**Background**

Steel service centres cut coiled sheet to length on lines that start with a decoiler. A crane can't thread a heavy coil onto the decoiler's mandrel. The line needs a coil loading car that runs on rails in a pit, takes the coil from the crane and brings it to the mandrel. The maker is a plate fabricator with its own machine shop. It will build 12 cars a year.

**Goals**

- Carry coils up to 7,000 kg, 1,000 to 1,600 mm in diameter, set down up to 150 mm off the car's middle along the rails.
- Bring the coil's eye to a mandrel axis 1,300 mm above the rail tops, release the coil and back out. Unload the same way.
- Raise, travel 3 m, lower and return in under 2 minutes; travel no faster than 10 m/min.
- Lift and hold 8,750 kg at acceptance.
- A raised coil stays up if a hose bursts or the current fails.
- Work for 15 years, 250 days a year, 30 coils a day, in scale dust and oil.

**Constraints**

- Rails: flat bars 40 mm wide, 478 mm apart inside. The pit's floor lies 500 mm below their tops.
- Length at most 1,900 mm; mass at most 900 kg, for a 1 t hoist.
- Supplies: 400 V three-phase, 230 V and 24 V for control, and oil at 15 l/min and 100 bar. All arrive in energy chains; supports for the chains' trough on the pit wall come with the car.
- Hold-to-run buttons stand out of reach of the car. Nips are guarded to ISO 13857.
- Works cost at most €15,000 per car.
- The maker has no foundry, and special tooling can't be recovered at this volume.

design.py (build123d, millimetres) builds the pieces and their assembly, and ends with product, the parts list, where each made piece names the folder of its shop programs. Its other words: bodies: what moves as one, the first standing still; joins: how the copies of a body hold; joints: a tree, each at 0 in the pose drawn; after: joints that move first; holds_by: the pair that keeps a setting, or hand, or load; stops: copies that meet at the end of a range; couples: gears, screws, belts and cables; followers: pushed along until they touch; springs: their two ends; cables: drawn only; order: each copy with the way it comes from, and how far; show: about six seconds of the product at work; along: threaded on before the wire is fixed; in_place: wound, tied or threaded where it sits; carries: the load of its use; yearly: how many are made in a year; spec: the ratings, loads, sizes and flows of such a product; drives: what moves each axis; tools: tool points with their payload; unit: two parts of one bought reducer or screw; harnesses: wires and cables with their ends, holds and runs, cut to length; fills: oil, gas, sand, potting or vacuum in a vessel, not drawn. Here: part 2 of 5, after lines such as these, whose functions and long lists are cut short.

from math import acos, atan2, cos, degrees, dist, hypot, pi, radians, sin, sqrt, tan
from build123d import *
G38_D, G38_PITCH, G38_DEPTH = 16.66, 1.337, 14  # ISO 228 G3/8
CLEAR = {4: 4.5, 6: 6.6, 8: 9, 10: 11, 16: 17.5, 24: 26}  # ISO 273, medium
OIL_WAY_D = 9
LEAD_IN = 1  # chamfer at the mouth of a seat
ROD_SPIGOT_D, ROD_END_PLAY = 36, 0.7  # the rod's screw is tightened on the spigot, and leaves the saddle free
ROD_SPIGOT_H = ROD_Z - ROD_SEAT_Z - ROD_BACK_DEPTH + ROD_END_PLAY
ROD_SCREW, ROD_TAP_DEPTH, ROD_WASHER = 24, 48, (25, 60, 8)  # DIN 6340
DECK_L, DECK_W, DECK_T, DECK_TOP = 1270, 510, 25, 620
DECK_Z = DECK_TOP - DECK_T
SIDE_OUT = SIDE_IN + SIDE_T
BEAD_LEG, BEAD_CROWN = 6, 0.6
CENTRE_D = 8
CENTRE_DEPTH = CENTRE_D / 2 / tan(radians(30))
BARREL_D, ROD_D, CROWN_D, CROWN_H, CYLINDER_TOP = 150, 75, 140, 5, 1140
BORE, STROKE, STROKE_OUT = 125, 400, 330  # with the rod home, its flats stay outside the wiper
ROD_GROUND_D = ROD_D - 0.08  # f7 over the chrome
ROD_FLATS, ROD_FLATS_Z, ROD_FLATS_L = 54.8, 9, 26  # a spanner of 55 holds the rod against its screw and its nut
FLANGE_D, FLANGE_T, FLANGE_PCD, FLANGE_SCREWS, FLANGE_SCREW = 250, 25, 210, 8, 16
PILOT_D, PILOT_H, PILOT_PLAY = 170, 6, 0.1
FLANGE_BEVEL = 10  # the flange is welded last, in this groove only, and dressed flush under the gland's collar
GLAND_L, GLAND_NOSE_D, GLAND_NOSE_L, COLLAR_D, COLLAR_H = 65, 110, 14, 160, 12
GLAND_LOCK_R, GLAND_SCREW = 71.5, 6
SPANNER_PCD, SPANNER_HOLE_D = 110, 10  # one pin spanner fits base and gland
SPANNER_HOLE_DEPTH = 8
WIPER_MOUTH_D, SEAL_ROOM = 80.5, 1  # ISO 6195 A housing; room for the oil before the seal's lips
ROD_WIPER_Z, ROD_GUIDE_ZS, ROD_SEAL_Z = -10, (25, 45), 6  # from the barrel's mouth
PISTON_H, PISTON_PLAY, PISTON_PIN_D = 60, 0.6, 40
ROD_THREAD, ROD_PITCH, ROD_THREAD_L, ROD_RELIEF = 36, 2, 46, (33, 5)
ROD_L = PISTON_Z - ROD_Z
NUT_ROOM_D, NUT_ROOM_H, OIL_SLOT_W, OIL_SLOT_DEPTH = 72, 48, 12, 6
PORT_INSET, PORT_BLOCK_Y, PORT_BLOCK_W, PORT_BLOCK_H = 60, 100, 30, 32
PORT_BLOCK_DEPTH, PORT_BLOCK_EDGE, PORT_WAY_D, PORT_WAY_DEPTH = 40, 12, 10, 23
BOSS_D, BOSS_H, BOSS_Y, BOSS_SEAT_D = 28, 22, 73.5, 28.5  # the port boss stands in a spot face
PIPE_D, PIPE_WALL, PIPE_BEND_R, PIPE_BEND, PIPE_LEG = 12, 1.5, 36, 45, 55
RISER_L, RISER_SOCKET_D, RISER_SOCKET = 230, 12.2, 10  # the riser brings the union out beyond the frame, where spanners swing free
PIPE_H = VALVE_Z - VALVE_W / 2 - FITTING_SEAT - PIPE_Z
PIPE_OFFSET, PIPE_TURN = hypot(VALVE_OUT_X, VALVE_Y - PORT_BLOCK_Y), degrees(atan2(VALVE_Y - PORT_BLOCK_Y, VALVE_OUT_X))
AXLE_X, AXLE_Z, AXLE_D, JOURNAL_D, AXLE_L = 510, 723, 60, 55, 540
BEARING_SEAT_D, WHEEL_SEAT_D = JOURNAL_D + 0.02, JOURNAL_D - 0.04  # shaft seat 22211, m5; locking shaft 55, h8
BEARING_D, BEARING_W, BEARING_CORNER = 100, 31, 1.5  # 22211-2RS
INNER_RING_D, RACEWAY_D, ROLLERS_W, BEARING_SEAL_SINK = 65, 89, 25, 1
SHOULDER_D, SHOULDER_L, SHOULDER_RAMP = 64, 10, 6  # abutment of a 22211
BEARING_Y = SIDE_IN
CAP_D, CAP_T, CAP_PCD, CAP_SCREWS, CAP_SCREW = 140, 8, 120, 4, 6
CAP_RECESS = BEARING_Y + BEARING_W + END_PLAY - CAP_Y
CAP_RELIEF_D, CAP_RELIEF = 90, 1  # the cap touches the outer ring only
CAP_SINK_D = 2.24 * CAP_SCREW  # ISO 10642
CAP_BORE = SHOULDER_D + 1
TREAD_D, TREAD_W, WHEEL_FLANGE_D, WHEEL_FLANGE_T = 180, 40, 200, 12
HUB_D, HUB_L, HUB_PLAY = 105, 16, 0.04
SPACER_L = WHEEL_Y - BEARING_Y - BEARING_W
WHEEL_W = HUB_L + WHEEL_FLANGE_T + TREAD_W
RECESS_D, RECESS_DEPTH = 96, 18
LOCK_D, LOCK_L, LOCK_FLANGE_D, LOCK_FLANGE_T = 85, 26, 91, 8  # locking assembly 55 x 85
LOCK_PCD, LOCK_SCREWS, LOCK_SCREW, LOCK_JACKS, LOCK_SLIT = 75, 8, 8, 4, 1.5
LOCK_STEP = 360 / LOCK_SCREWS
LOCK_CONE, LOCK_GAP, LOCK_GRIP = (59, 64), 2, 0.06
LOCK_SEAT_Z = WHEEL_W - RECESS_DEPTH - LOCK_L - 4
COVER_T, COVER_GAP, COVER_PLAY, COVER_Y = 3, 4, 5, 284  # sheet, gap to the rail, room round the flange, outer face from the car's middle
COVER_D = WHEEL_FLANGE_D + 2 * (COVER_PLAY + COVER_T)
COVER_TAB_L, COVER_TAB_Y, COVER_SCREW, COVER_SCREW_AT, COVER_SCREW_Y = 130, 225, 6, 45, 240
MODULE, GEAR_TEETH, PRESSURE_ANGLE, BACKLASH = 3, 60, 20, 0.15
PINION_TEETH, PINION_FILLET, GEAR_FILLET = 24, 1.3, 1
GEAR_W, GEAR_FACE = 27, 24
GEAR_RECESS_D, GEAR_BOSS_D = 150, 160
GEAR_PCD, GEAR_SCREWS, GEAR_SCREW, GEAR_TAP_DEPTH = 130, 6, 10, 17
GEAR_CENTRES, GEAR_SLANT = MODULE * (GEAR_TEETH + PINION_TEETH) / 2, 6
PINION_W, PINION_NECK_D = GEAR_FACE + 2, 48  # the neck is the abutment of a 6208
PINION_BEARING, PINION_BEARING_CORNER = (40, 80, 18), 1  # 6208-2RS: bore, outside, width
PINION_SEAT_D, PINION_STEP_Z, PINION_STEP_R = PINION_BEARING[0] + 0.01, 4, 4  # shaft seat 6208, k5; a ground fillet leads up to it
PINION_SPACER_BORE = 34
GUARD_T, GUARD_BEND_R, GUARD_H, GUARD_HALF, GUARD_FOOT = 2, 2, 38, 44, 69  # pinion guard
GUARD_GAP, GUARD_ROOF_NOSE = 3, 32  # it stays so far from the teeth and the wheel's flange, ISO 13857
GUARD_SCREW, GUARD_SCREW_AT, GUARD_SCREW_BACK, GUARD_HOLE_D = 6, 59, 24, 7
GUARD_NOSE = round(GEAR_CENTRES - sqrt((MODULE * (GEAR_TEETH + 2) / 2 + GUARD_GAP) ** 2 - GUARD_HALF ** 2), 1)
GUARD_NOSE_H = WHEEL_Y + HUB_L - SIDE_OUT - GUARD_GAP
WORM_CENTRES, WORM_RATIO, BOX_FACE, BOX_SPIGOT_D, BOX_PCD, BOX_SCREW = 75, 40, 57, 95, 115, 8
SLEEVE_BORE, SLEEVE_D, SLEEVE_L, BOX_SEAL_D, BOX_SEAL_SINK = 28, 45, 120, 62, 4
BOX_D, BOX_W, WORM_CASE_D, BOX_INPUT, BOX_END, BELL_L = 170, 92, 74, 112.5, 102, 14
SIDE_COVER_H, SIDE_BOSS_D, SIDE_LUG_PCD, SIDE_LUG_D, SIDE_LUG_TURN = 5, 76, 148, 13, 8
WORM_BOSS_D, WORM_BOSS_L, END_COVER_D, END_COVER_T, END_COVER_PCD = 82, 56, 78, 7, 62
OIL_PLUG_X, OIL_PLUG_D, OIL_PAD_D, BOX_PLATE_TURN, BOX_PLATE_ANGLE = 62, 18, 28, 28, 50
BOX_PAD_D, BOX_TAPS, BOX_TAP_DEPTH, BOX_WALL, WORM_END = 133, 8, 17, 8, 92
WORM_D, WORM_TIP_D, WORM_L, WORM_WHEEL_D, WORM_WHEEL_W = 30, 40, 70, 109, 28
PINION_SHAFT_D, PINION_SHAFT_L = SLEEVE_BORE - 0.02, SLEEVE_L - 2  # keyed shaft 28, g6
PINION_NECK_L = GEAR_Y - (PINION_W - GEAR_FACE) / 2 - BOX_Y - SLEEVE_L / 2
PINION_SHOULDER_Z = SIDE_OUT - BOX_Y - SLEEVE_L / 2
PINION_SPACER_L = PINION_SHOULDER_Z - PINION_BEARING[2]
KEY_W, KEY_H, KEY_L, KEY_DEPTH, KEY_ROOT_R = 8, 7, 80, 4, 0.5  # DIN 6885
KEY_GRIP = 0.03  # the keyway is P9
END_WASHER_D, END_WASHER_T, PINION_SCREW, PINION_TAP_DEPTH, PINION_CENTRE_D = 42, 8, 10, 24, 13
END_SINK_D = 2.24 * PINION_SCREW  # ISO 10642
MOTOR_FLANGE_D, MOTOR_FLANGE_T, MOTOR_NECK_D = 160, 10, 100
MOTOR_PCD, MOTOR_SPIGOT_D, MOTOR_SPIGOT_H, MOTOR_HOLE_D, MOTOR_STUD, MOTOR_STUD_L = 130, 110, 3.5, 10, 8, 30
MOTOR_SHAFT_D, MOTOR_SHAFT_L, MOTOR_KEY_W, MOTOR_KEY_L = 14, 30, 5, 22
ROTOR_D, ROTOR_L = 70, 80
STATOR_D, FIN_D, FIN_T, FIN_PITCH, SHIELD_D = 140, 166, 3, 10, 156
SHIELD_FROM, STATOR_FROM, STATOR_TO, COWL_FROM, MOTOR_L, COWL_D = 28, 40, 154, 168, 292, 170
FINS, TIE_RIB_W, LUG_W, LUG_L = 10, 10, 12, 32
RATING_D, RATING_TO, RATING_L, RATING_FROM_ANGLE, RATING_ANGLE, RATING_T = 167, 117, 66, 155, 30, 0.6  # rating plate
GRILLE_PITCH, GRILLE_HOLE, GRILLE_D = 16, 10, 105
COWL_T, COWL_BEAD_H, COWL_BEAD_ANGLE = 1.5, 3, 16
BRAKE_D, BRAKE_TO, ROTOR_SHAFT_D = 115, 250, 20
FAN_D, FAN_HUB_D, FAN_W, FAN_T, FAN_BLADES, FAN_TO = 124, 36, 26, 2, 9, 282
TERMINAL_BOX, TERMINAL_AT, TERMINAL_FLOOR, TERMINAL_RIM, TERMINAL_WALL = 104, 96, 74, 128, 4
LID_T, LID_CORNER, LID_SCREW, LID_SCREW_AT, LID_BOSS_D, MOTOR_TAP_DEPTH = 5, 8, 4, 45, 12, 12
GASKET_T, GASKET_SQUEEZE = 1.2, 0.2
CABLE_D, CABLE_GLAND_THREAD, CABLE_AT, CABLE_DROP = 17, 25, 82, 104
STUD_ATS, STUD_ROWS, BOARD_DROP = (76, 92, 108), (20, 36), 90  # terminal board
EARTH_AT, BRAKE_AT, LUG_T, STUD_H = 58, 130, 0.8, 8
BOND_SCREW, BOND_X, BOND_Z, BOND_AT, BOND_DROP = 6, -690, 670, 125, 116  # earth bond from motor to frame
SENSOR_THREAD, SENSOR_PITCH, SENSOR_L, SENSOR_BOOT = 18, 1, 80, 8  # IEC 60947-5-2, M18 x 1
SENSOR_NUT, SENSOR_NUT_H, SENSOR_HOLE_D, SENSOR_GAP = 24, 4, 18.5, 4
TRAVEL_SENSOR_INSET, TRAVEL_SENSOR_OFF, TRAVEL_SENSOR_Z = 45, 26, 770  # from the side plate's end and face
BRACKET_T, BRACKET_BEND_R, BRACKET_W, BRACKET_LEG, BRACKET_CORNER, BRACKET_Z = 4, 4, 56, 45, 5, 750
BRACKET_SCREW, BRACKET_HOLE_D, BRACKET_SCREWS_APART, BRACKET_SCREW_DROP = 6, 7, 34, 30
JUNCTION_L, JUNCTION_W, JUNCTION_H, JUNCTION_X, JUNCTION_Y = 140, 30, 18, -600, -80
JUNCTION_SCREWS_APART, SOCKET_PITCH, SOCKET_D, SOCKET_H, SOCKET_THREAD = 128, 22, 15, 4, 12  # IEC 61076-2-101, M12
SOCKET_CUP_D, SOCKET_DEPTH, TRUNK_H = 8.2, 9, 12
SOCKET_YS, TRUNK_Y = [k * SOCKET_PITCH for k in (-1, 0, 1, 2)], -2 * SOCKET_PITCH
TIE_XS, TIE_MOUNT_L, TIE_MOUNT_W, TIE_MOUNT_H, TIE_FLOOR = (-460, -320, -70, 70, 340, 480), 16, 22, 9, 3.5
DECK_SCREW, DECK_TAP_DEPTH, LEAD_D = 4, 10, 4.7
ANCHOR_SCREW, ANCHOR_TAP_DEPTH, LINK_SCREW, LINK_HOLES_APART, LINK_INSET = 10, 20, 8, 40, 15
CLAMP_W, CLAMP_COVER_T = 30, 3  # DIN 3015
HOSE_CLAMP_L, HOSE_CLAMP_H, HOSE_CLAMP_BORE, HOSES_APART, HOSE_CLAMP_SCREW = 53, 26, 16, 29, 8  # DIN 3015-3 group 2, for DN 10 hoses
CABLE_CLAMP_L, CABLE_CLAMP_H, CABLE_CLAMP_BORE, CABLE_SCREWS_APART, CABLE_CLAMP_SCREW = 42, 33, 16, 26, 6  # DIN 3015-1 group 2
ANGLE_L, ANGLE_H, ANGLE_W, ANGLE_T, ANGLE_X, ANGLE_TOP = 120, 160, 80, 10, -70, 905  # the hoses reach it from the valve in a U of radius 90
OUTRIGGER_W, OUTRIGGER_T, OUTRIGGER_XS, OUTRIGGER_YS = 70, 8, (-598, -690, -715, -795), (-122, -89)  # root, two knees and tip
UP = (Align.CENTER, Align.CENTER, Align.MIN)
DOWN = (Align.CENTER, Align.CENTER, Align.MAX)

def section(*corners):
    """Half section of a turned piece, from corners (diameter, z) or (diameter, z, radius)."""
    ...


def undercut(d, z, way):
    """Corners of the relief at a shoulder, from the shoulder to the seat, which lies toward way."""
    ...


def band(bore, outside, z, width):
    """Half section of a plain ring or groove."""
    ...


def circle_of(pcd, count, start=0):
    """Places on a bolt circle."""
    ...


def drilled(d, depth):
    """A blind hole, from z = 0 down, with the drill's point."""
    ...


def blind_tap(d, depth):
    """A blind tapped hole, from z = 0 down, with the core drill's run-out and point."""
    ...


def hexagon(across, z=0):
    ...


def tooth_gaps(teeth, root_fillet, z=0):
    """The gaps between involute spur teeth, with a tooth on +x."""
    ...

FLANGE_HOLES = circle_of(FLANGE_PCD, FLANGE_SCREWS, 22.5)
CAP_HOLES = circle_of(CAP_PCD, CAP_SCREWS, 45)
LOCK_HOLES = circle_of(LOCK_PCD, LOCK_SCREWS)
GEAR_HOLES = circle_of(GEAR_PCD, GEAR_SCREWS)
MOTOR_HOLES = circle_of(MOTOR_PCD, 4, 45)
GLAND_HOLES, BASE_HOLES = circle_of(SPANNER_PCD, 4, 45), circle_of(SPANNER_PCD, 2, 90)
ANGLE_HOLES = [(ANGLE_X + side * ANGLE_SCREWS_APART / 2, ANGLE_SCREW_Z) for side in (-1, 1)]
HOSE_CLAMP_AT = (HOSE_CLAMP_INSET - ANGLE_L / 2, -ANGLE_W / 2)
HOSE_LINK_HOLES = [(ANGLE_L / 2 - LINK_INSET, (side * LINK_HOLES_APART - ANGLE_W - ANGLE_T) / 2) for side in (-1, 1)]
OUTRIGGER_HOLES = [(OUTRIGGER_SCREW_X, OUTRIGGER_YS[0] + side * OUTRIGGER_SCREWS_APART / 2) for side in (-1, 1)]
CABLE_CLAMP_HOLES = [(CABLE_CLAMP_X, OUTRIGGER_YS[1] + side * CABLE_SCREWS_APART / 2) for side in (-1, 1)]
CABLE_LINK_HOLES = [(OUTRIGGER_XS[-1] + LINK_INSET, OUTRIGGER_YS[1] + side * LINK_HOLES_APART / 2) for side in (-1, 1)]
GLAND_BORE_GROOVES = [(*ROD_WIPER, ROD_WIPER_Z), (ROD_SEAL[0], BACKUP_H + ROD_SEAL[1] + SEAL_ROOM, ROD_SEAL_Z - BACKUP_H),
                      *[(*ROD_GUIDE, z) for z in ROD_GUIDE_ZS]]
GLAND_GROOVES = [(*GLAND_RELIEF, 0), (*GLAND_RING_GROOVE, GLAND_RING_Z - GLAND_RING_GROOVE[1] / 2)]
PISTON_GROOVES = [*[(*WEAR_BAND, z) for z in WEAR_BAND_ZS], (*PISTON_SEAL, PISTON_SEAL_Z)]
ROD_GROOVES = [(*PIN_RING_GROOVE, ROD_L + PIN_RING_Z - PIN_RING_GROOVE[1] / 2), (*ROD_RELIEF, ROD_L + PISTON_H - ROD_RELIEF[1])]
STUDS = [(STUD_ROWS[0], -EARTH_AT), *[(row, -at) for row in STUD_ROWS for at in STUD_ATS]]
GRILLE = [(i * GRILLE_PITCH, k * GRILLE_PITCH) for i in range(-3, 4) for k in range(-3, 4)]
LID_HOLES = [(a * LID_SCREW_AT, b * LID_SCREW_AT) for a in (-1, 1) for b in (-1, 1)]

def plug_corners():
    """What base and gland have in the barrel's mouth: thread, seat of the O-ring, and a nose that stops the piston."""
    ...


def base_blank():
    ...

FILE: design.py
def make_cylinder_base():
    """A plug, screwed in with thread locker. A slot in its nose lets the oil under the whole piston when this is home."""
    blank, spanner_hole = base_blank(), drilled(SPANNER_HOLE_D, SPANNER_HOLE_DEPTH)
    with BuildPart() as base:
        add(blank)
        with Locations((0, 0, GLAND_L)):
            Box(OIL_SLOT_W, BORE, OIL_SLOT_DEPTH, align=DOWN, mode=Mode.SUBTRACT)
        with Locations(*[Location((x, y, -CROWN_H), (180, 0, 0)) for x, y in BASE_HOLES]):
            add(spanner_hole, mode=Mode.SUBTRACT)
    return base.part


def boss_blank():
    with BuildPart() as blank:
        revolve(section((0, 0), (BOSS_D, 0), (BOSS_D, BOSS_H - 1), (BOSS_D - 2, BOSS_H), (0, BOSS_H)), Axis.Z)
    return blank.part


def make_port_boss():
    """It is welded on the barrel; its G3/8 port takes the valve's banjo bolt."""
    blank, port = boss_blank(), blind_tap(G38_D, G38_DEPTH)
    with BuildPart() as boss:
        add(blank)
        with Locations((0, 0, BOSS_H)):
            add(port, mode=Mode.SUBTRACT)
            Hole(OIL_WAY_D / 2)
    return boss.part


def flange_corners(stock=0):
    """Rim, seating face and pilot. stock: what stays on them until the flange is welded on."""
    rim, pilot, face = FLANGE_D + 2 * stock, PILOT_D - PILOT_PLAY + 2 * stock, FLANGE_T + stock
    return [(rim - 2, 0), (rim, 1), (rim, face - 1), (rim - 2, face), (pilot, face), (pilot, FLANGE_T + PILOT_H - 1), (pilot - 2, FLANGE_T + PILOT_H)]


def flange_ring(stock=0):
    bore = BARREL_D + 0.2
    with BuildPart() as ring:
        revolve(section((bore, FLANGE_BEVEL), (bore + 2 * FLANGE_BEVEL, 0), *flange_corners(stock), (bore, FLANGE_T + PILOT_H)), Axis.Z)
    return ring.part


def make_cylinder_flange():
    ring = flange_ring()
    with BuildPart() as flange:
        add(ring)
        with Locations(*FLANGE_HOLES):
            Hole(CLEAR[FLANGE_SCREW] / 2)
    return flange.part


def make_port_block():
    """An elbow with a socket for the riser pipe. It is welded on the barrel before the flange, while the torch gets all round it."""
    way = drilled(PORT_WAY_D, PORT_WAY_DEPTH)
    with BuildPart() as block:
        with BuildSketch():
            with Locations((0, PORT_BLOCK_EDGE)):
                Rectangle(PORT_BLOCK_W, PORT_BLOCK_DEPTH, align=(Align.CENTER, Align.MAX))
            with Locations((0, -PORT_BLOCK_Y)):
                Circle(BARREL_D / 2, mode=Mode.SUBTRACT)
        extrude(amount=PORT_BLOCK_H)
        with Locations((0, 0, PORT_BLOCK_H)):
            add(way, mode=Mode.SUBTRACT)
            Hole(RISER_SOCKET_D / 2, RISER_SOCKET)
        with Locations(Location((0, 0, PORT_BLOCK_EDGE), (90, 0, 0))):
            Cylinder(OIL_WAY_D / 2, PORT_BLOCK_DEPTH, align=UP, mode=Mode.SUBTRACT)
    return block.part


def make_riser_pipe():
    with BuildPart() as pipe:
        revolve(band(PIPE_D - 2 * PIPE_WALL, PIPE_D, 0, RISER_L), Axis.Z)
    return pipe.part


def make_gland():
    bore, spanner_hole = ROD_D + 0.5, drilled(SPANNER_HOLE_D, SPANNER_HOLE_DEPTH)
    with BuildPart() as gland:
        revolve(section((bore, ROD_WIPER_Z), (WIPER_MOUTH_D, ROD_WIPER_Z), (WIPER_MOUTH_D, 0.5 - COLLAR_H), (WIPER_MOUTH_D + 1, -COLLAR_H),
                        (COLLAR_D - 2, -COLLAR_H), (COLLAR_D, 1 - COLLAR_H), (COLLAR_D, 0),
                        *plug_corners(), (bore + 1, GLAND_L), (bore, GLAND_L - 0.5)), Axis.Z)
        for floor, width, z in GLAND_BORE_GROOVES:
            revolve(band(0, floor, z, width), Axis.Z, mode=Mode.SUBTRACT)
        for floor, width, z in GLAND_GROOVES:
            revolve(band(floor, COLLAR_D, z, width), Axis.Z, mode=Mode.SUBTRACT)
        with Locations(*[Location((x, y, -COLLAR_H), (180, 0, 0)) for x, y in GLAND_HOLES]):
            add(spanner_hole, mode=Mode.SUBTRACT)
        with Locations((0, -GLAND_LOCK_R, 0)):  # locking screw
            Cylinder(GLAND_SCREW / 2, COLLAR_H, align=DOWN, mode=Mode.SUBTRACT)
    return gland.part


def make_piston():
    d = BORE - PISTON_PLAY
    with BuildPart() as piston:
        revolve(section((PISTON_PIN_D + 2, 0), (d - 2, 0), (d, 2), (d, PISTON_H - 2), (d - 2, PISTON_H),
                        (PISTON_PIN_D + 1, PISTON_H), (PISTON_PIN_D, PISTON_H - 0.5), (PISTON_PIN_D, 3)), Axis.Z)
        for floor, width, z in PISTON_GROOVES:
            revolve(band(floor, BORE, z, width), Axis.Z, mode=Mode.SUBTRACT)
    return piston.part


def rod_blank():
    d, spigot, pin = ROD_GROUND_D, ROD_SPIGOT_D, PISTON_PIN_D - 0.04
    pin_end, tip = ROD_L + PISTON_H - ROD_RELIEF[1], ROD_L + PISTON_H + ROD_THREAD_L
    tap = blind_tap(ROD_SCREW, ROD_TAP_DEPTH)
    with BuildPart() as rod:
        revolve(section((0, -ROD_SPIGOT_H), (spigot - 1, -ROD_SPIGOT_H), (spigot, 0.5 - ROD_SPIGOT_H), (spigot, 0), (d - 1, 0), (d, 0.5),
                        (d, ROD_L - 6), (d - 4, ROD_L), (pin, ROD_L), (pin, pin_end - 2), (pin - 1.5, pin_end), (ROD_THREAD, pin_end),
                        (ROD_THREAD, tip - 1.5), (ROD_THREAD - 3, tip), (CENTRE_D, tip), (0, tip - CENTRE_DEPTH)), Axis.Z)
        for floor, width, z in ROD_GROOVES:
            revolve(band(floor, ROD_D, z, width), Axis.Z, mode=Mode.SUBTRACT)
        with Locations(Location((0, 0, -ROD_SPIGOT_H), (180, 0, 0))):
            add(tap, mode=Mode.SUBTRACT)
    return rod.part


def make_piston_rod():
    """Its two flats stand above the rod seat, where a spanner reaches them over the saddle's rim."""
    blank = rod_blank()
    with BuildPart() as rod:
        add(blank)
        with Locations((0, 0, ROD_FLATS_Z)):
            with PolarLocations(ROD_FLATS / 2, 2):
                Box(ROD_D, ROD_D, ROD_FLATS_L, align=(Align.MIN, Align.CENTER, Align.MIN), mode=Mode.SUBTRACT)
    return rod.part


def make_oil_pipe():
    """From the riser's union to the valve, with an offset."""
    rise = PIPE_OFFSET / tan(radians(PIPE_BEND))
    with BuildPart() as pipe:
        with BuildLine(Plane.XZ):
            FilletPolyline((0, 0), (0, PIPE_LEG), (PIPE_OFFSET, PIPE_LEG + rise), (PIPE_OFFSET, PIPE_H), radius=PIPE_BEND_R)
        with BuildSketch():
            Circle(PIPE_D / 2)
            Circle(PIPE_D / 2 - PIPE_WALL, mode=Mode.SUBTRACT)
        sweep()
    return pipe.part


# ================================================================ running gear
def make_axle(stock=0):
    """The journals run into their shoulders with a ground fillet. stock: what is left on their diameter for grinding."""
    end, seat_end, shoulder = AXLE_L / 2, BEARING_Y + BEARING_W, BEARING_Y - SHOULDER_L
    seat, journal = BEARING_SEAT_D + stock, WHEEL_SEAT_D + stock
    with BuildPart() as axle:
        revolve(section((0, 0), (AXLE_D, 0), (AXLE_D, shoulder - SHOULDER_RAMP), (SHOULDER_D, shoulder), (SHOULDER_D, BEARING_Y),
                        (seat, BEARING_Y, BEARING_CORNER), (seat, seat_end), (journal, seat_end), (journal, end - 1 - stock / 2),
                        (WHEEL_SEAT_D - 2, end), (CENTRE_D, end), (0, end - CENTRE_DEPTH)), Axis.Z)
        mirror(about=Plane.XY)
    return axle.part


def make_wheel():
    tread_z, floor = HUB_L + WHEEL_FLANGE_T, WHEEL_W - RECESS_DEPTH
    with BuildPart() as wheel:
        revolve(section((JOURNAL_D + 2, 0), (HUB_D - 2, 0), (HUB_D - HUB_PLAY, 1), *undercut(HUB_D - HUB_PLAY, HUB_L, -1)[::-1], (WHEEL_FLANGE_D - 3, HUB_L),
                        (WHEEL_FLANGE_D, HUB_L + 1.5), (WHEEL_FLANGE_D, tread_z - 3), (WHEEL_FLANGE_D - 3, tread_z - 1.5), (TREAD_D, tread_z, 2),
                        (TREAD_D, WHEEL_W - 3), (TREAD_D - 6, WHEEL_W), (RECESS_D + 1, WHEEL_W), (RECESS_D, WHEEL_W - 0.5), (RECESS_D, floor),
                        (LOCK_D + 1, floor), (LOCK_D, floor - 0.5), (LOCK_D, LOCK_SEAT_Z),  # locking hub 85, H8
                        (JOURNAL_D, LOCK_SEAT_Z), (JOURNAL_D, 1)), Axis.Z)
    return wheel.part


def make_gear_wheel():
    """The wheel that carries the ring gear."""
    plain, tap = make_wheel(), blind_tap(GEAR_SCREW, GEAR_TAP_DEPTH)
    with BuildPart() as wheel:
        add(plain)
        with Locations(*[Location((x, y, HUB_L), (180, 0, 0)) for x, y in GEAR_HOLES]):
            add(tap, mode=Mode.SUBTRACT)
    return wheel.part


def make_bearing_cap():
    """Its recess centres on the bearing's outer ring. The two caps of an axle locate it between them, without clamping it."""
    recess, floor = BEARING_D + 0.1, CAP_RECESS + CAP_RELIEF
    with BuildPart() as cap:
        revolve(section((CAP_BORE, floor), (CAP_RELIEF_D, floor), (CAP_RELIEF_D, CAP_RECESS), (recess, CAP_RECESS), (recess, 0.5), (recess + 1, 0),
                        (CAP_D, 0), (CAP_D, CAP_T - 1), (CAP_D - 2, CAP_T), (CAP_BORE + 2, CAP_T), (CAP_BORE, CAP_T - 1)), Axis.Z)
        with Locations(*[(x, y, CAP_T) for x, y in CAP_HOLES]):
            CounterSinkHole(CLEAR[CAP_SCREW] / 2, CAP_SINK_D / 2, counter_sink_angle=90)
    return cap.part


def make_spacer():
    with BuildPart() as spacer:
        revolve(band(JOURNAL_D + 0.2, SHOULDER_D, 0, SPACER_L), Axis.Z)
        chamfer(spacer.edges().filter_by(GeomType.CIRCLE), 0.5)
    return spacer.part


def make_wheel_cover():
    """A drum round the wheel, open to the frame and cut off above the rail. y starts at the car's middle, z at the axle; the tab lies on the deck."""
    side, tab = COVER_Y - COVER_T / 2, DECK_Z - COVER_T / 2 - AXLE_Z
    with BuildPart() as cover:
        with Locations(Location((0, COVER_Y, 0), (90, 0, 0))):
            Cylinder(COVER_D / 2, COVER_Y - SIDE_OUT - GUARD_GAP, align=UP)
            with Locations((0, 0, COVER_T)):
                Cylinder(COVER_D / 2 - COVER_T, COVER_Y, align=UP, mode=Mode.SUBTRACT)
        # room for the deck, and for the beads between it and the side plate
        with Locations(*[(0, y + 1, z + 1 - AXLE_Z) for y, z in ((DECK_W / 2, DECK_TOP), (SIDE_OUT + BEAD_LEG, DECK_TOP + BEAD_LEG))]):
            Box(COVER_D, COVER_D, COVER_D, align=(Align.CENTER, Align.MAX, Align.MAX), mode=Mode.SUBTRACT)
        with Locations((0, 0, TREAD_D / 2 - COVER_GAP)):  # the rail
            Box(COVER_D, 2 * COVER_Y, COVER_D, align=UP, mode=Mode.SUBTRACT)
        with BuildSketch(Plane.YZ):
            with BuildLine():
                FilletPolyline((COVER_TAB_Y, tab), (side, tab), (side, 0), radius=GUARD_BEND_R + COVER_T / 2)
            trace(line_width=COVER_T)
        extrude(amount=COVER_TAB_L / 2, both=True)
        with Locations(*[(x, COVER_SCREW_Y, tab) for x in (-COVER_SCREW_AT, COVER_SCREW_AT)]):
            Cylinder(CLEAR[COVER_SCREW] / 2, 2 * COVER_T, mode=Mode.SUBTRACT)
    return cover.part


def make_gear_cover():
    """The cover of the wheel with the ring gear: its drum is cut out round the pinion's guard."""
    plain = make_wheel_cover()
    with BuildPart() as cover:
        add(plain)
        with Locations(Location((0, SIDE_OUT + GUARD_H + GUARD_GAP, 0), (0, -GEAR_SLANT, 0))):
            Box(COVER_D, COVER_D, 2 * (GUARD_HALF + GUARD_T + GUARD_GAP), align=(Align.MAX, Align.MAX, Align.CENTER), mode=Mode.SUBTRACT)
    return cover.part


# ================================================================ travel drive
def ring_gear_blank():
    """Its recess takes the heads of the screws, its boss bears on the wheel."""
    tip_d, floor = MODULE * (GEAR_TEETH + 2), GEAR_W - HUB_L
    with BuildPart() as blank:
        revolve(section((HUB_D, floor), (GEAR_RECESS_D, floor, 1), (GEAR_RECESS_D, 0), (tip_d, 0), (tip_d, GEAR_FACE), (GEAR_BOSS_D, GEAR_FACE, 1),
                        (GEAR_BOSS_D, GEAR_W), (HUB_D + 2 * LEAD_IN, GEAR_W), (HUB_D, GEAR_W - LEAD_IN)), Axis.Z)
    return blank.part


def make_ring_gear():
    blank = ring_gear_blank()
    with BuildPart() as gear:
        add(blank)
        extrude(tooth_gaps(GEAR_TEETH, GEAR_FILLET), GEAR_FACE, mode=Mode.SUBTRACT)
        with Locations(*GEAR_HOLES):
            Hole(CLEAR[GEAR_SCREW] / 2)
    return gear.part


def pinion_blank(stock=0):
    """Its tapped end has a 60 degree centre. stock: what is left on the diameters of shaft and bearing seat for grinding."""
    d, seat, end, top = PINION_SHAFT_D + stock, PINION_SEAT_D + stock, -PINION_SHAFT_L, PINION_NECK_L + PINION_W
    tip_d, tap, lead = MODULE * (PINION_TEETH + 2), blind_tap(PINION_SCREW, PINION_TAP_DEPTH), LEAD_IN + stock / 2
    with BuildPart() as blank:
        revolve(section((0, end + CENTRE_DEPTH * PINION_CENTRE_D / CENTRE_D), (PINION_CENTRE_D, end), (d - 2 * lead, end), (d, end + lead),
                        (d, PINION_STEP_Z, PINION_STEP_R), (seat - 2 * lead, PINION_STEP_Z), (seat, PINION_STEP_Z + lead),
                        (seat, PINION_SHOULDER_Z, PINION_BEARING_CORNER), (PINION_NECK_D, PINION_SHOULDER_Z), (PINION_NECK_D, PINION_NECK_L, 2),
                        (tip_d, PINION_NECK_L), (tip_d, top), (CENTRE_D, top), (0, top - CENTRE_DEPTH)), Axis.Z)
        with Locations(Location((0, 0, end), (180, 0, 0))):
            add(tap, mode=Mode.SUBTRACT)
    return blank.part


def make_pinion_shaft():
    blank = pinion_blank()
    with BuildPart() as shaft:
        add(blank)
        extrude(tooth_gaps(PINION_TEETH, PINION_FILLET, PINION_NECK_L), PINION_W, mode=Mode.SUBTRACT)
        with BuildSketch(Plane.YZ.offset(SLEEVE_BORE / 2 - KEY_DEPTH)):
            with Locations((0, -SLEEVE_L / 2)):
                SlotCenterToCenter(KEY_L - KEY_W, KEY_W - KEY_GRIP, rotation=90)
        extrude(amount=KEY_H, mode=Mode.SUBTRACT)
        fillet(shaft.edges(Select.LAST).group_by(Axis.X)[0], KEY_ROOT_R)
    return shaft.part


def make_pinion_spacer():
    """It bridges the shaft's fillet: the end screw draws the hollow shaft against it, and it against the bearing."""
    seat, step = PINION_BEARING[0] + 0.2, PINION_STEP_Z - 1
    with BuildPart() as spacer:
        revolve(section((PINION_SPACER_BORE, 0), (PINION_NECK_D, 0), (PINION_NECK_D, PINION_SPACER_L), (seat, PINION_SPACER_L), (seat, step),
                        (PINION_SPACER_BORE, step)), Axis.Z)
        rims = spacer.edges().filter_by(GeomType.CIRCLE).group_by(Axis.Z)
        chamfer(rims[0] + rims[-1], 0.5)
    return spacer.part


def make_end_washer():
    """It turns in the open, so it is smooth and its screw is sunk."""
    with BuildPart() as washer:
        Cylinder(END_WASHER_D / 2, END_WASHER_T, align=UP)
        chamfer(washer.edges().group_by(Axis.Z)[-1], 1)
        with Locations((0, 0, END_WASHER_T)):
            CounterSinkHole(CLEAR[PINION_SCREW] / 2, END_SINK_D / 2, counter_sink_angle=90)
    return washer.part


def make_pinion_guard():
    """A hood over the pinion and its nip; x points to the axle. Its roof ends at the wheel's flange, its walls run on under that to the teeth."""
    wall, roof, foot = GUARD_HALF + GUARD_T / 2, GUARD_H - GUARD_T / 2, GUARD_T / 2
    flat, radius = GUARD_HALF - GUARD_BEND_R, GUARD_BEND_R + GUARD_T / 2
    with BuildPart() as guard:
        with BuildSketch(Plane.YZ.offset(-flat)):
            with BuildLine():
                FilletPolyline((-GUARD_FOOT, foot), (-wall, foot), (-wall, roof), (wall, roof), (wall, foot), (GUARD_FOOT, foot), radius=radius)
            trace(line_width=GUARD_T)
        extrude(amount=flat + GUARD_NOSE, dir=(1, 0, 0))
        with BuildSketch(Plane.XZ):  # end wall
            with BuildLine():
                FilletPolyline((0, roof), (-wall, roof), (-wall, GUARD_T), radius=radius)
            trace(line_width=GUARD_T)
        extrude(amount=flat - GUARD_T, both=True)
        with Locations((GUARD_ROOF_NOSE, 0, GUARD_NOSE_H)):
            Box(GUARD_NOSE, 2 * GUARD_FOOT, GUARD_H, align=(Align.MIN, Align.CENTER, Align.MIN), mode=Mode.SUBTRACT)
        with Locations((GEAR_CENTRES, 0, GUARD_NOSE_H)):
            Cylinder(WHEEL_FLANGE_D / 2 + GUARD_GAP, GUARD_H, align=UP, mode=Mode.SUBTRACT)
        with Locations(*[(-GUARD_SCREW_BACK, side * GUARD_SCREW_AT) for side in (-1, 1)]):
            Hole(GUARD_HOLE_D / 2)
    return guard.part


# ================================================================ limit switches
def make_sensor_bracket():
    """An angle: its back lies on y = 0, the top of its shelf on z = 0."""
    middle = BRACKET_T / 2
    with BuildPart() as bracket:
        with BuildSketch(Plane.YZ):
            with BuildLine():
                FilletPolyline((middle, -BRACKET_LEG), (middle, -middle), (BRACKET_LEG, -middle), radius=BRACKET_BEND_R + middle)
            trace(line_width=BRACKET_T)
        extrude(amount=BRACKET_W / 2, both=True)
        fillet(bracket.edges().filter_by(Axis.Z).group_by(Axis.Y)[-1] + bracket.edges().filter_by(Axis.Y).group_by(Axis.Z)[0], BRACKET_CORNER)
        with Locations((0, TRAVEL_SENSOR_OFF)):
            Hole(SENSOR_HOLE_D / 2)
        with Locations(Location((0, 0, -BRACKET_SCREW_DROP), (90, 0, 0))):
            with GridLocations(BRACKET_SCREWS_APART, 0, 2, 1):
                Hole(BRACKET_HOLE_D / 2)
    return bracket.part


def make_sensor(length):
    """Inductive switch: its face is at z = 0, its lead leaves the boot at the top."""
    with BuildPart() as sensor:
        revolve(section((0, 0), (SENSOR_THREAD - 2, 0), (SENSOR_THREAD, 1), (SENSOR_THREAD, length - 1), (SENSOR_THREAD - 2, length),
                        (10, length), (7, length + SENSOR_BOOT), (0, length + SENSOR_BOOT)), Axis.Z)
    return sensor.part


def make_junction_box():
    """Four M12 sockets for sensors, and an M12 plug for the line's control cable."""
    with BuildPart() as box:
        with BuildSketch():
            RectangleRounded(JUNCTION_W, JUNCTION_L, 6)
            with GridLocations(0, JUNCTION_SCREWS_APART, 1, 2):
                Circle(CLEAR[DECK_SCREW] / 2, mode=Mode.SUBTRACT)
        extrude(amount=JUNCTION_H)
        chamfer(box.faces().sort_by(Axis.Z)[-1].outer_wire().edges(), 1.5)
        with Locations(*[(0, y, JUNCTION_H + SOCKET_H) for y in SOCKET_YS]):
            Cylinder(SOCKET_D / 2, SOCKET_H, align=DOWN)
            Hole(SOCKET_THREAD / 2, SOCKET_DEPTH)
            Cylinder(SOCKET_CUP_D / 2 - 0.1, SOCKET_DEPTH, align=DOWN)  # contact carrier
        with Locations((0, TRUNK_Y, JUNCTION_H + TRUNK_H)):
            Cylinder(SOCKET_THREAD / 2, TRUNK_H, align=DOWN)
            Hole(SOCKET_CUP_D / 2, SOCKET_DEPTH)
            with Locations(*[(x, y, -2) for x, y in [(0, 0), *circle_of(5.5, 7)]]):  # pins
                Cylinder(0.4, SOCKET_DEPTH, align=DOWN)
    return box.part


def make_blanking_plug():
    with BuildPart() as plug:
        revolve(band(SOCKET_CUP_D, SOCKET_THREAD, -7, 7), Axis.Z)
        Cylinder(SOCKET_D / 2, 5, align=UP)
    return plug.part


def make_tie_mount():
    """The leads lie along x; the tie passes under them, over the screw's head."""
    sink = 2.24 * DECK_SCREW
    with BuildPart() as mount:
        Box(TIE_MOUNT_L, TIE_MOUNT_W, TIE_MOUNT_H, align=UP)
        with Locations((0, 0, TIE_FLOOR)):
            Box(TIE_MOUNT_L / 2, TIE_MOUNT_W, 3, align=UP, mode=Mode.SUBTRACT)
            CounterSinkHole(CLEAR[DECK_SCREW] / 2, sink / 2, counter_sink_angle=90)
    return mount.part


# ================================================================ anchors of the trailing lines
def make_hose_bracket():
    """A length of angle with its heel on the x axis: the shelf points to -y, the leg down."""
    with BuildPart() as bracket:
        with BuildSketch(Plane.YZ):
            Rectangle(ANGLE_W, ANGLE_T, align=Align.MAX)
            Rectangle(ANGLE_T, ANGLE_H, align=Align.MAX)
        extrude(amount=ANGLE_L / 2, both=True)
        with Locations(HOSE_CLAMP_AT):
            Hole(HOSE_CLAMP_SCREW / 2)
        with Locations(*HOSE_LINK_HOLES):
            Hole(LINK_SCREW / 2)
        with Locations(*[Location((x - ANGLE_X, 0, z - ANGLE_TOP), (90, 0, 0)) for x, z in ANGLE_HOLES]):
            Hole(CLEAR[ANCHOR_SCREW] / 2)
    return bracket.part


def outrigger_plate():
    middle = [(x, OUTRIGGER_YS[k // 2]) for k, x in enumerate(OUTRIGGER_XS)]
    with BuildPart() as plate:
        with BuildSketch():
            Polygon(*[(x, y + side * OUTRIGGER_W / 2) for side in (1, -1) for x, y in middle[::side]], align=None)
        extrude(amount=OUTRIGGER_T)
        fillet(plate.edges().filter_by(Axis.Z), BRACKET_CORNER)
    return plate.part

def make_cable_bracket():
    """An outrigger at the deck's end, beside the motor."""
    plate = outrigger_plate()
    with BuildPart() as bracket:
        add(plate)
        for places, d in ((OUTRIGGER_HOLES, CLEAR[ANCHOR_SCREW]), (CABLE_CLAMP_HOLES, CABLE_CLAMP_SCREW), (CABLE_LINK_HOLES, LINK_SCREW)):
            with Locations(*places):
                Hole(d / 2)
    return bracket.part


def make_hose_clamp():
    """One half of the twin clamp; the hoses lie along x in its top face."""
    with BuildPart() as half:
        Box(CLAMP_W, HOSE_CLAMP_L, HOSE_CLAMP_H / 2, align=DOWN)
        with GridLocations(0, HOSES_APART, 1, 2):
            Cylinder(HOSE_CLAMP_BORE / 2, CLAMP_W, rotation=(0, 90, 0), mode=Mode.SUBTRACT)
        Hole(CLEAR[HOSE_CLAMP_SCREW] / 2)
    return half.part


def make_hose_clamp_cover():
    with BuildPart() as cover:
        Box(CLAMP_W, HOSE_CLAMP_L, CLAMP_COVER_T, align=UP)
        Hole(CLEAR[HOSE_CLAMP_SCREW] / 2)
    return cover.part


def make_cable_clamp():
    """One half; the cable lies along x in its top face, and is squeezed by 1."""
    with BuildPart() as half:
        Box(CLAMP_W, CABLE_CLAMP_L, CABLE_CLAMP_H / 2, align=DOWN)
        Cylinder(CABLE_CLAMP_BORE / 2, CLAMP_W, rotation=(0, 90, 0), mode=Mode.SUBTRACT)
        with GridLocations(0, CABLE_SCREWS_APART, 1, 2):
            Hole(CLEAR[CABLE_CLAMP_SCREW] / 2)
    return half.part


def make_cable_clamp_cover():
    with BuildPart() as cover:
        Box(CLAMP_W, CABLE_CLAMP_L, CLAMP_COVER_T, align=UP)
        with GridLocations(0, CABLE_SCREWS_APART, 1, 2):
            Hole(CLEAR[CABLE_CLAMP_SCREW] / 2)
    return cover.part


# ================================================================ bought: gearmotor
TERMINAL_FACE = Location((0, -TERMINAL_RIM, -TERMINAL_AT), (90, 0, 0))


def make_gearbox():
    """Worm box 075: output along y, its mounting face at +y; worm along x, the motor's flange at -x."""
    worm_axis = Plane((0, 0, WORM_CENTRES), (0, 1, 0), (1, 0, 0))
    with BuildPart() as case:
        with Locations(Plane.XZ):
            Cylinder(BOX_D / 2, BOX_W)
        fillet(case.edges().filter_by(GeomType.CIRCLE), 4)
        with Locations(Plane.XZ):
            Cylinder(BOX_PAD_D / 2, BOX_FACE, align=DOWN)
            Cylinder(BOX_SPIGOT_D / 2 - 0.02, SLEEVE_L / 2, align=DOWN)
            Cylinder(BOX_SPIGOT_D / 2, BOX_W / 2 + SIDE_COVER_H, align=UP)  # side cover and its screws
            Cylinder(SIDE_BOSS_D / 2, BOX_FACE + 1, align=UP)
            with Locations(*circle_of(SIDE_LUG_PCD, 4, SIDE_LUG_TURN)):
                Cylinder(SIDE_LUG_D / 2, BOX_W / 2 + SIDE_COVER_H + 1, align=UP)
        with Locations(worm_axis.offset(-BOX_INPUT)):  # flange, bell and the worm's case
            Cylinder(MOTOR_FLANGE_D / 2, MOTOR_FLANGE_T, align=UP)
            with Locations((0, 0, MOTOR_FLANGE_T)):
                Cone(MOTOR_NECK_D / 2, WORM_CASE_D / 2, BELL_L, align=UP)
            Cylinder(WORM_CASE_D / 2, BOX_INPUT + WORM_END, align=UP)
        with Locations(worm_axis.offset(BOX_END)):  # bearing boss, end cover and its screws
            with Locations((0, 0, -END_COVER_T)):
                Cylinder(WORM_BOSS_D / 2, WORM_BOSS_L, align=DOWN)
            Cylinder(END_COVER_D / 2, END_COVER_T, align=DOWN)
            Cylinder(20, 3, align=UP)
            with Locations(*circle_of(END_COVER_PCD, 4, 45)):
                Cylinder(5, 4, align=UP)
        with Locations((OIL_PLUG_X, 0, WORM_CENTRES)):
            Cylinder(OIL_PAD_D / 2, WORM_BOSS_D / 2 + 1, align=UP)
            Cylinder(OIL_PLUG_D / 2, WORM_BOSS_D / 2 + 4, align=UP)
        with Locations(Plane.XZ):
            Cylinder(SLEEVE_D / 2 + 0.05, SLEEVE_L, mode=Mode.SUBTRACT)
            Cylinder(BOX_D / 2 - BOX_WALL, BOX_W - 2 * BOX_WALL, mode=Mode.SUBTRACT)
        with Locations(Plane.XZ.offset(SLEEVE_L / 2), Plane.ZX.offset(SLEEVE_L / 2)):
            Cylinder(BOX_SEAL_D / 2, BOX_SEAL_SINK, align=DOWN, mode=Mode.SUBTRACT)  # faces of the shaft seals
        with Locations(Plane.ZX.offset(BOX_FACE)):
            with Locations(*circle_of(BOX_PCD, BOX_TAPS)):
                Cylinder(BOX_SCREW / 2, BOX_TAP_DEPTH, align=DOWN, mode=Mode.SUBTRACT)
        with Locations(worm_axis.offset(-BOX_INPUT)):  # IEC 71 B5 input
            Cylinder(MOTOR_SPIGOT_D / 2, MOTOR_SPIGOT_H + 1, align=UP, mode=Mode.SUBTRACT)
            Cylinder(WORM_D / 2 + 0.05, BOX_INPUT + WORM_END, align=UP, mode=Mode.SUBTRACT)
            with Locations((0, 0, BOX_INPUT)):
                Cylinder(WORM_TIP_D / 2 + 2, WORM_L + 0.2, mode=Mode.SUBTRACT)
            with Locations(*MOTOR_HOLES):
                Cylinder(MOTOR_STUD / 2, MOTOR_FLANGE_T, align=UP, mode=Mode.SUBTRACT)
    return case.part


def make_gearbox_plate():
    """The rating plate: a sector on the case, round the side cover."""
    with BuildPart() as plate:
        revolve(band(BOX_SPIGOT_D + 6, BOX_D - 10, 0, RATING_T), Axis.Z, BOX_PLATE_ANGLE)
    return plate.part


def make_gearbox_output():
    """Hollow shaft with its worm wheel; keyed hub 28."""
    with BuildPart() as sleeve:
        Cylinder(SLEEVE_D / 2, SLEEVE_L)
        Cylinder(WORM_WHEEL_D / 2, WORM_WHEEL_W)
        Hole(SLEEVE_BORE / 2)
        Box(SLEEVE_BORE / 2 + 3.3, KEY_W, SLEEVE_L, align=(Align.MIN, Align.CENTER, Align.CENTER), mode=Mode.SUBTRACT)
    return sleeve.part


def make_gearbox_worm():
    """z = 0 is the motor's flange; keyed hub 14."""
    start = MOTOR_SPIGOT_H + 1
    with BuildPart() as worm:
        revolve(band(0, WORM_D, start, BOX_INPUT + WORM_END - start), Axis.Z)
        revolve(band(0, WORM_TIP_D, BOX_INPUT - WORM_L / 2, WORM_L), Axis.Z)
        Cylinder(MOTOR_SHAFT_D / 2, MOTOR_SHAFT_L + 2, align=UP, mode=Mode.SUBTRACT)
        Box(MOTOR_SHAFT_D / 2 + 2.3, MOTOR_KEY_W, MOTOR_SHAFT_L + 2, align=(Align.MIN, Align.CENTER, Align.MIN), mode=Mode.SUBTRACT)
    return worm.part


def terminal_room():
    with BuildSketch() as room:
        Rectangle(TERMINAL_BOX - 2 * TERMINAL_WALL, TERMINAL_BOX - 2 * TERMINAL_WALL)
        with Locations(*LID_HOLES):
            Circle(LID_BOSS_D / 2, mode=Mode.SUBTRACT)
    return room.sketch


def make_motor():
    """IEC 80 brake motor: the shaft points to +z from the flange, the terminal box to -y."""
    with BuildPart() as motor:
        revolve(band(0, STATOR_D, -STATOR_TO, STATOR_TO - STATOR_FROM), Axis.Z)
        revolve(section((0, -STATOR_FROM), (FIN_D, -STATOR_FROM), (FIN_D, -SHIELD_FROM, 3), (MOTOR_NECK_D, -SHIELD_FROM, 2),  # front shield
                        (MOTOR_NECK_D, -MOTOR_FLANGE_T, 2), (MOTOR_FLANGE_D, -MOTOR_FLANGE_T), (MOTOR_FLANGE_D, 0),
                        (MOTOR_SPIGOT_D - 0.02, 0), (MOTOR_SPIGOT_D - 0.02, MOTOR_SPIGOT_H), (0, MOTOR_SPIGOT_H)), Axis.Z)
        revolve(section((0, -BRAKE_TO), (BRAKE_D, -BRAKE_TO), (BRAKE_D, -COWL_FROM - 20), (SHIELD_D, -COWL_FROM - 15),  # rear shield and brake
                        (SHIELD_D, -STATOR_TO), (0, -STATOR_TO)), Axis.Z)
        with Locations((0, 0, -STATOR_TO)):  # lugs that carry the cowl
            for turn in (-45, 45):
                Box(COWL_D - 2, LUG_W, LUG_L, rotation=(0, 0, turn), align=DOWN)
        cowl = [(COWL_D, -COWL_FROM), (COWL_D, -COWL_FROM - 25), (COWL_D - 24, 16 - MOTOR_L), (COWL_D - 29, 5 - MOTOR_L), (COWL_D - 42, -MOTOR_L)]
        inside = [(d - 2 * COWL_T, max(z, COWL_T - MOTOR_L)) for d, z in cowl[::-1]]
        revolve(section(*cowl, (0, -MOTOR_L), (0, COWL_T - MOTOR_L), *inside), Axis.Z)
        bead = section(*[(d + 2 * COWL_BEAD_H, z) for d, z in cowl[:3]], *inside[2:])  # over the brake's hand release
        revolve(bead.rotate(Axis.Z, 180 - COWL_BEAD_ANGLE / 2), Axis.Z, COWL_BEAD_ANGLE)
        with Locations((0, 0, -COWL_FROM - 10)):  # heads of the cowl's screws
            with PolarLocations(COWL_D / 2 + 1, 4, 45):
                Cylinder(4, 4, rotation=(0, 90, 0))
        revolve(band(STATOR_D - 4, RATING_D, -RATING_TO, RATING_L).rotate(Axis.Z, RATING_FROM_ANGLE), Axis.Z, RATING_ANGLE)  # pad
        with BuildSketch(Plane(TERMINAL_FACE)):
            RectangleRounded(TERMINAL_BOX, TERMINAL_BOX, LID_CORNER)
        extrude(amount=48 - TERMINAL_RIM)
        extrude(TERMINAL_FACE * terminal_room(), TERMINAL_FLOOR - TERMINAL_RIM, mode=Mode.SUBTRACT)
        with Locations(TERMINAL_FACE):
            with Locations(*LID_HOLES):
                Cylinder(LID_SCREW / 2, MOTOR_TAP_DEPTH, align=DOWN, mode=Mode.SUBTRACT)
        with Locations(Location((-TERMINAL_BOX / 2, -CABLE_DROP, -CABLE_AT), (0, 90, 0))):
            Cylinder(CABLE_GLAND_THREAD / 2, TERMINAL_WALL, align=UP, mode=Mode.SUBTRACT)
        with Locations(Location((-TERMINAL_BOX / 2, -BOND_DROP, -BOND_AT), (0, 90, 0))):  # outer earth terminal
            Cylinder(7, 15, align=UP)
            Cylinder(BOND_SCREW / 2, MOTOR_TAP_DEPTH, align=UP, mode=Mode.SUBTRACT)
        with Locations(*MOTOR_HOLES):
            Cylinder(MOTOR_HOLE_D / 2, MOTOR_FLANGE_T, align=DOWN, mode=Mode.SUBTRACT)
        with Locations(Plane.XZ.offset(TERMINAL_FLOOR)):  # terminal board, earth stud, and the brake's rectifier with the protector's terminals
            high = BOARD_DROP - TERMINAL_FLOOR
            with Locations((sum(STUD_ROWS) / 2, -STUD_ATS[1])):
                Box(30, 46, high, align=UP)
            with Locations((STUD_ROWS[0], -EARTH_AT)):
                Cylinder(5, high, align=UP)
            with Locations(*STUDS):
                Cylinder(2, high + STUD_H, align=UP)
            with Locations((STUD_ROWS[0], -BRAKE_AT)):
                Box(18, 18, high + 24, align=(Align.MIN, Align.CENTER, Align.MIN))
        revolve(band(0, ROTOR_SHAFT_D + 0.1, -BRAKE_TO, BRAKE_TO + MOTOR_SPIGOT_H), Axis.Z, mode=Mode.SUBTRACT)
        revolve(band(0, ROTOR_D + 0.6, -TERMINAL_AT - ROTOR_L / 2 - 0.1, ROTOR_L + 0.2), Axis.Z, mode=Mode.SUBTRACT)
        with BuildSketch(Plane.XY.offset(-MOTOR_L)):  # grille
            with Locations(*[at for at in GRILLE if 0 < hypot(*at) < GRILLE_D / 2]):
                Rectangle(GRILLE_HOLE, GRILLE_HOLE)
        extrude(amount=2, mode=Mode.SUBTRACT)
        with BuildSketch(Plane.XY.offset(-STATOR_TO)):  # fins
            with GridLocations(0, FIN_PITCH, 1, FINS):
                Rectangle(FIN_D, FIN_T)
            with GridLocations(FIN_PITCH, 0, FINS, 1):
                Rectangle(FIN_T, FIN_D / 2, align=(Align.CENTER, Align.MIN))
            for turn in (-45, 45):  # ribs over the tie rods
                Rectangle(FIN_D, TIE_RIB_W, rotation=turn)
            Circle(FIN_D / 2, mode=Mode.INTERSECT)
            Circle(STATOR_D / 2 - 1, mode=Mode.SUBTRACT)
        extrude(amount=STATOR_TO - STATOR_FROM)
    return motor.part


def make_motor_shaft():
    with BuildPart() as shaft:
        Cylinder(ROTOR_SHAFT_D / 2, FAN_TO, align=DOWN)
        Cylinder(MOTOR_SHAFT_D / 2, MOTOR_SHAFT_L, align=UP)
        revolve(band(0, ROTOR_D, -TERMINAL_AT - ROTOR_L / 2, ROTOR_L), Axis.Z)
        with BuildSketch(Plane.YZ):  # its key, DIN 6885
            with Locations((0, MOTOR_SHAFT_L - 2 - MOTOR_KEY_L / 2)):
                SlotOverall(MOTOR_KEY_L, MOTOR_KEY_W, rotation=90)
        extrude(amount=MOTOR_SHAFT_D / 2 + 2)
    return shaft.part


def make_motor_fan():
    with BuildPart() as fan:
        revolve(section((ROTOR_SHAFT_D, 0), (FAN_HUB_D, 0), (FAN_HUB_D, FAN_W - FAN_T), (FAN_D, FAN_W - FAN_T), (FAN_D, FAN_W),
                        (ROTOR_SHAFT_D, FAN_W)), Axis.Z)
        with PolarLocations(FAN_HUB_D / 2 - 1, FAN_BLADES):
            Box((FAN_D - FAN_HUB_D) / 2, FAN_T, FAN_W, align=(Align.MIN, Align.CENTER, Align.MIN))
    return fan.part


def make_terminal_lid():
    with BuildPart() as lid:
        with BuildSketch():
            RectangleRounded(TERMINAL_BOX, TERMINAL_BOX, LID_CORNER)
        extrude(amount=LID_T)
        chamfer(lid.edges().group_by(Axis.Z)[-1], 1.5)
        with Locations(*LID_HOLES):
            Hole(CLEAR[LID_SCREW] / 2)
    return lid.part


def make_lid_gasket():
    with BuildPart() as gasket:
        with BuildSketch():
            RectangleRounded(TERMINAL_BOX, TERMINAL_BOX, LID_CORNER)
        extrude(amount=GASKET_T)
        extrude(terminal_room(), GASKET_T, mode=Mode.SUBTRACT)
        with Locations(*LID_HOLES):
            Hole(CLEAR[LID_SCREW] / 2)
    return gasket.part


def make_star_link():
    with BuildPart() as link:
        with BuildSketch():
            SlotCenterToCenter(STUD_ATS[-1] - STUD_ATS[0], 9, rotation=90)
            with GridLocations(0, STUD_ATS[1] - STUD_ATS[0], 1, 3):
                Circle(2.15, mode=Mode.SUBTRACT)
        extrude(amount=LUG_T)
    return link.part


def make_motor_plate():
    """The rating plate follows the tips of the fins."""
    with BuildPart() as plate:
        revolve(band(RATING_D, RATING_D + 2 * RATING_T, -RATING_TO, RATING_L), Axis.Z, RATING_ANGLE)
    return plate.part


def make_cable_gland():
    with BuildPart() as gland:
        revolve(section((0, -8), (CABLE_GLAND_THREAD, -8), (CABLE_GLAND_THREAD, 20), (29, 20), (23, 27), (0, 27)), Axis.Z)
        extrude(hexagon(30), 5)
        extrude(hexagon(30, 9), 11)
        Hole(CABLE_D / 2)
    return gland.part


# ================================================================ bought: clamps, bearings, seals, fittings
def lock_slit():
    with BuildSketch() as slit:
        Rectangle(LOCK_FLANGE_D, LOCK_SLIT, rotation=180 + LOCK_STEP / 2, align=(Align.MIN, Align.CENTER))
    return slit.sketch


def make_locking_cone():
    """Flanged inner ring, as clamped; z = 0 is the back of the flange."""
    bore = WHEEL_SEAT_D - LOCK_GRIP
    with BuildPart() as cone:
        revolve(section((bore, -LOCK_L), (LOCK_CONE[0], -LOCK_L), (LOCK_CONE[1], -LOCK_GAP), (LOCK_CONE[1], 0), (LOCK_FLANGE_D, 0),
                        (LOCK_FLANGE_D, LOCK_FLANGE_T), (bore, LOCK_FLANGE_T)), Axis.Z)
        with Locations(*LOCK_HOLES):
            Hole(CLEAR[LOCK_SCREW] / 2)
        with Locations(*circle_of(LOCK_PCD, LOCK_JACKS, -LOCK_STEP / 2)):  # jacking threads
            Hole(LOCK_SCREW / 2)
        extrude(lock_slit(), LOCK_L, both=True, mode=Mode.SUBTRACT)
    return cone.part


def make_locking_sleeve():
    with BuildPart() as sleeve:
        revolve(section((LOCK_CONE[0], -LOCK_L), (LOCK_D + LOCK_GRIP, -LOCK_L), (LOCK_D + LOCK_GRIP, -LOCK_GAP), (LOCK_CONE[1], -LOCK_GAP)), Axis.Z)
        with Locations(*LOCK_HOLES):
            Hole(LOCK_SCREW / 2)
        extrude(lock_slit(), LOCK_L, both=True, mode=Mode.SUBTRACT)
    return sleeve.part


def make_ring(bore, outside, width):
    with BuildPart() as ring:
        revolve(band(bore, outside, 0, width), Axis.Z)
    return ring.part


def roller_set(play=0):
    """The inner ring, and the room in which its two rows of rollers run."""
    with BuildPart() as rollers:
        with Locations((0, 0, BEARING_W / 2)):
            Cylinder(BEARING_D / 2, ROLLERS_W + play)
            Sphere((RACEWAY_D + play) / 2, mode=Mode.INTERSECT)
            Cylinder((INNER_RING_D + play) / 2, BEARING_W)
    return rollers.part


def make_bearing_inner():
    rollers = roller_set()
    with BuildPart() as ring:
        add(rollers)
        Hole(JOURNAL_D / 2)
        chamfer(ring.edges(Select.LAST).filter_by(GeomType.CIRCLE), BEARING_CORNER)
    return ring.part


def make_bearing_outer():
    """With its two seals."""
    rollers = roller_set(0.1)
    with BuildPart() as ring:
        Cylinder(BEARING_D / 2, BEARING_W, align=UP)
        chamfer(ring.edges().filter_by(GeomType.CIRCLE), BEARING_CORNER)
        with Locations(Location((0, 0, 0), (180, 0, 0)), (0, 0, BEARING_W)):
            Hole(RACEWAY_D / 2, BEARING_SEAL_SINK)
        add(rollers, mode=Mode.SUBTRACT)
    return ring.part
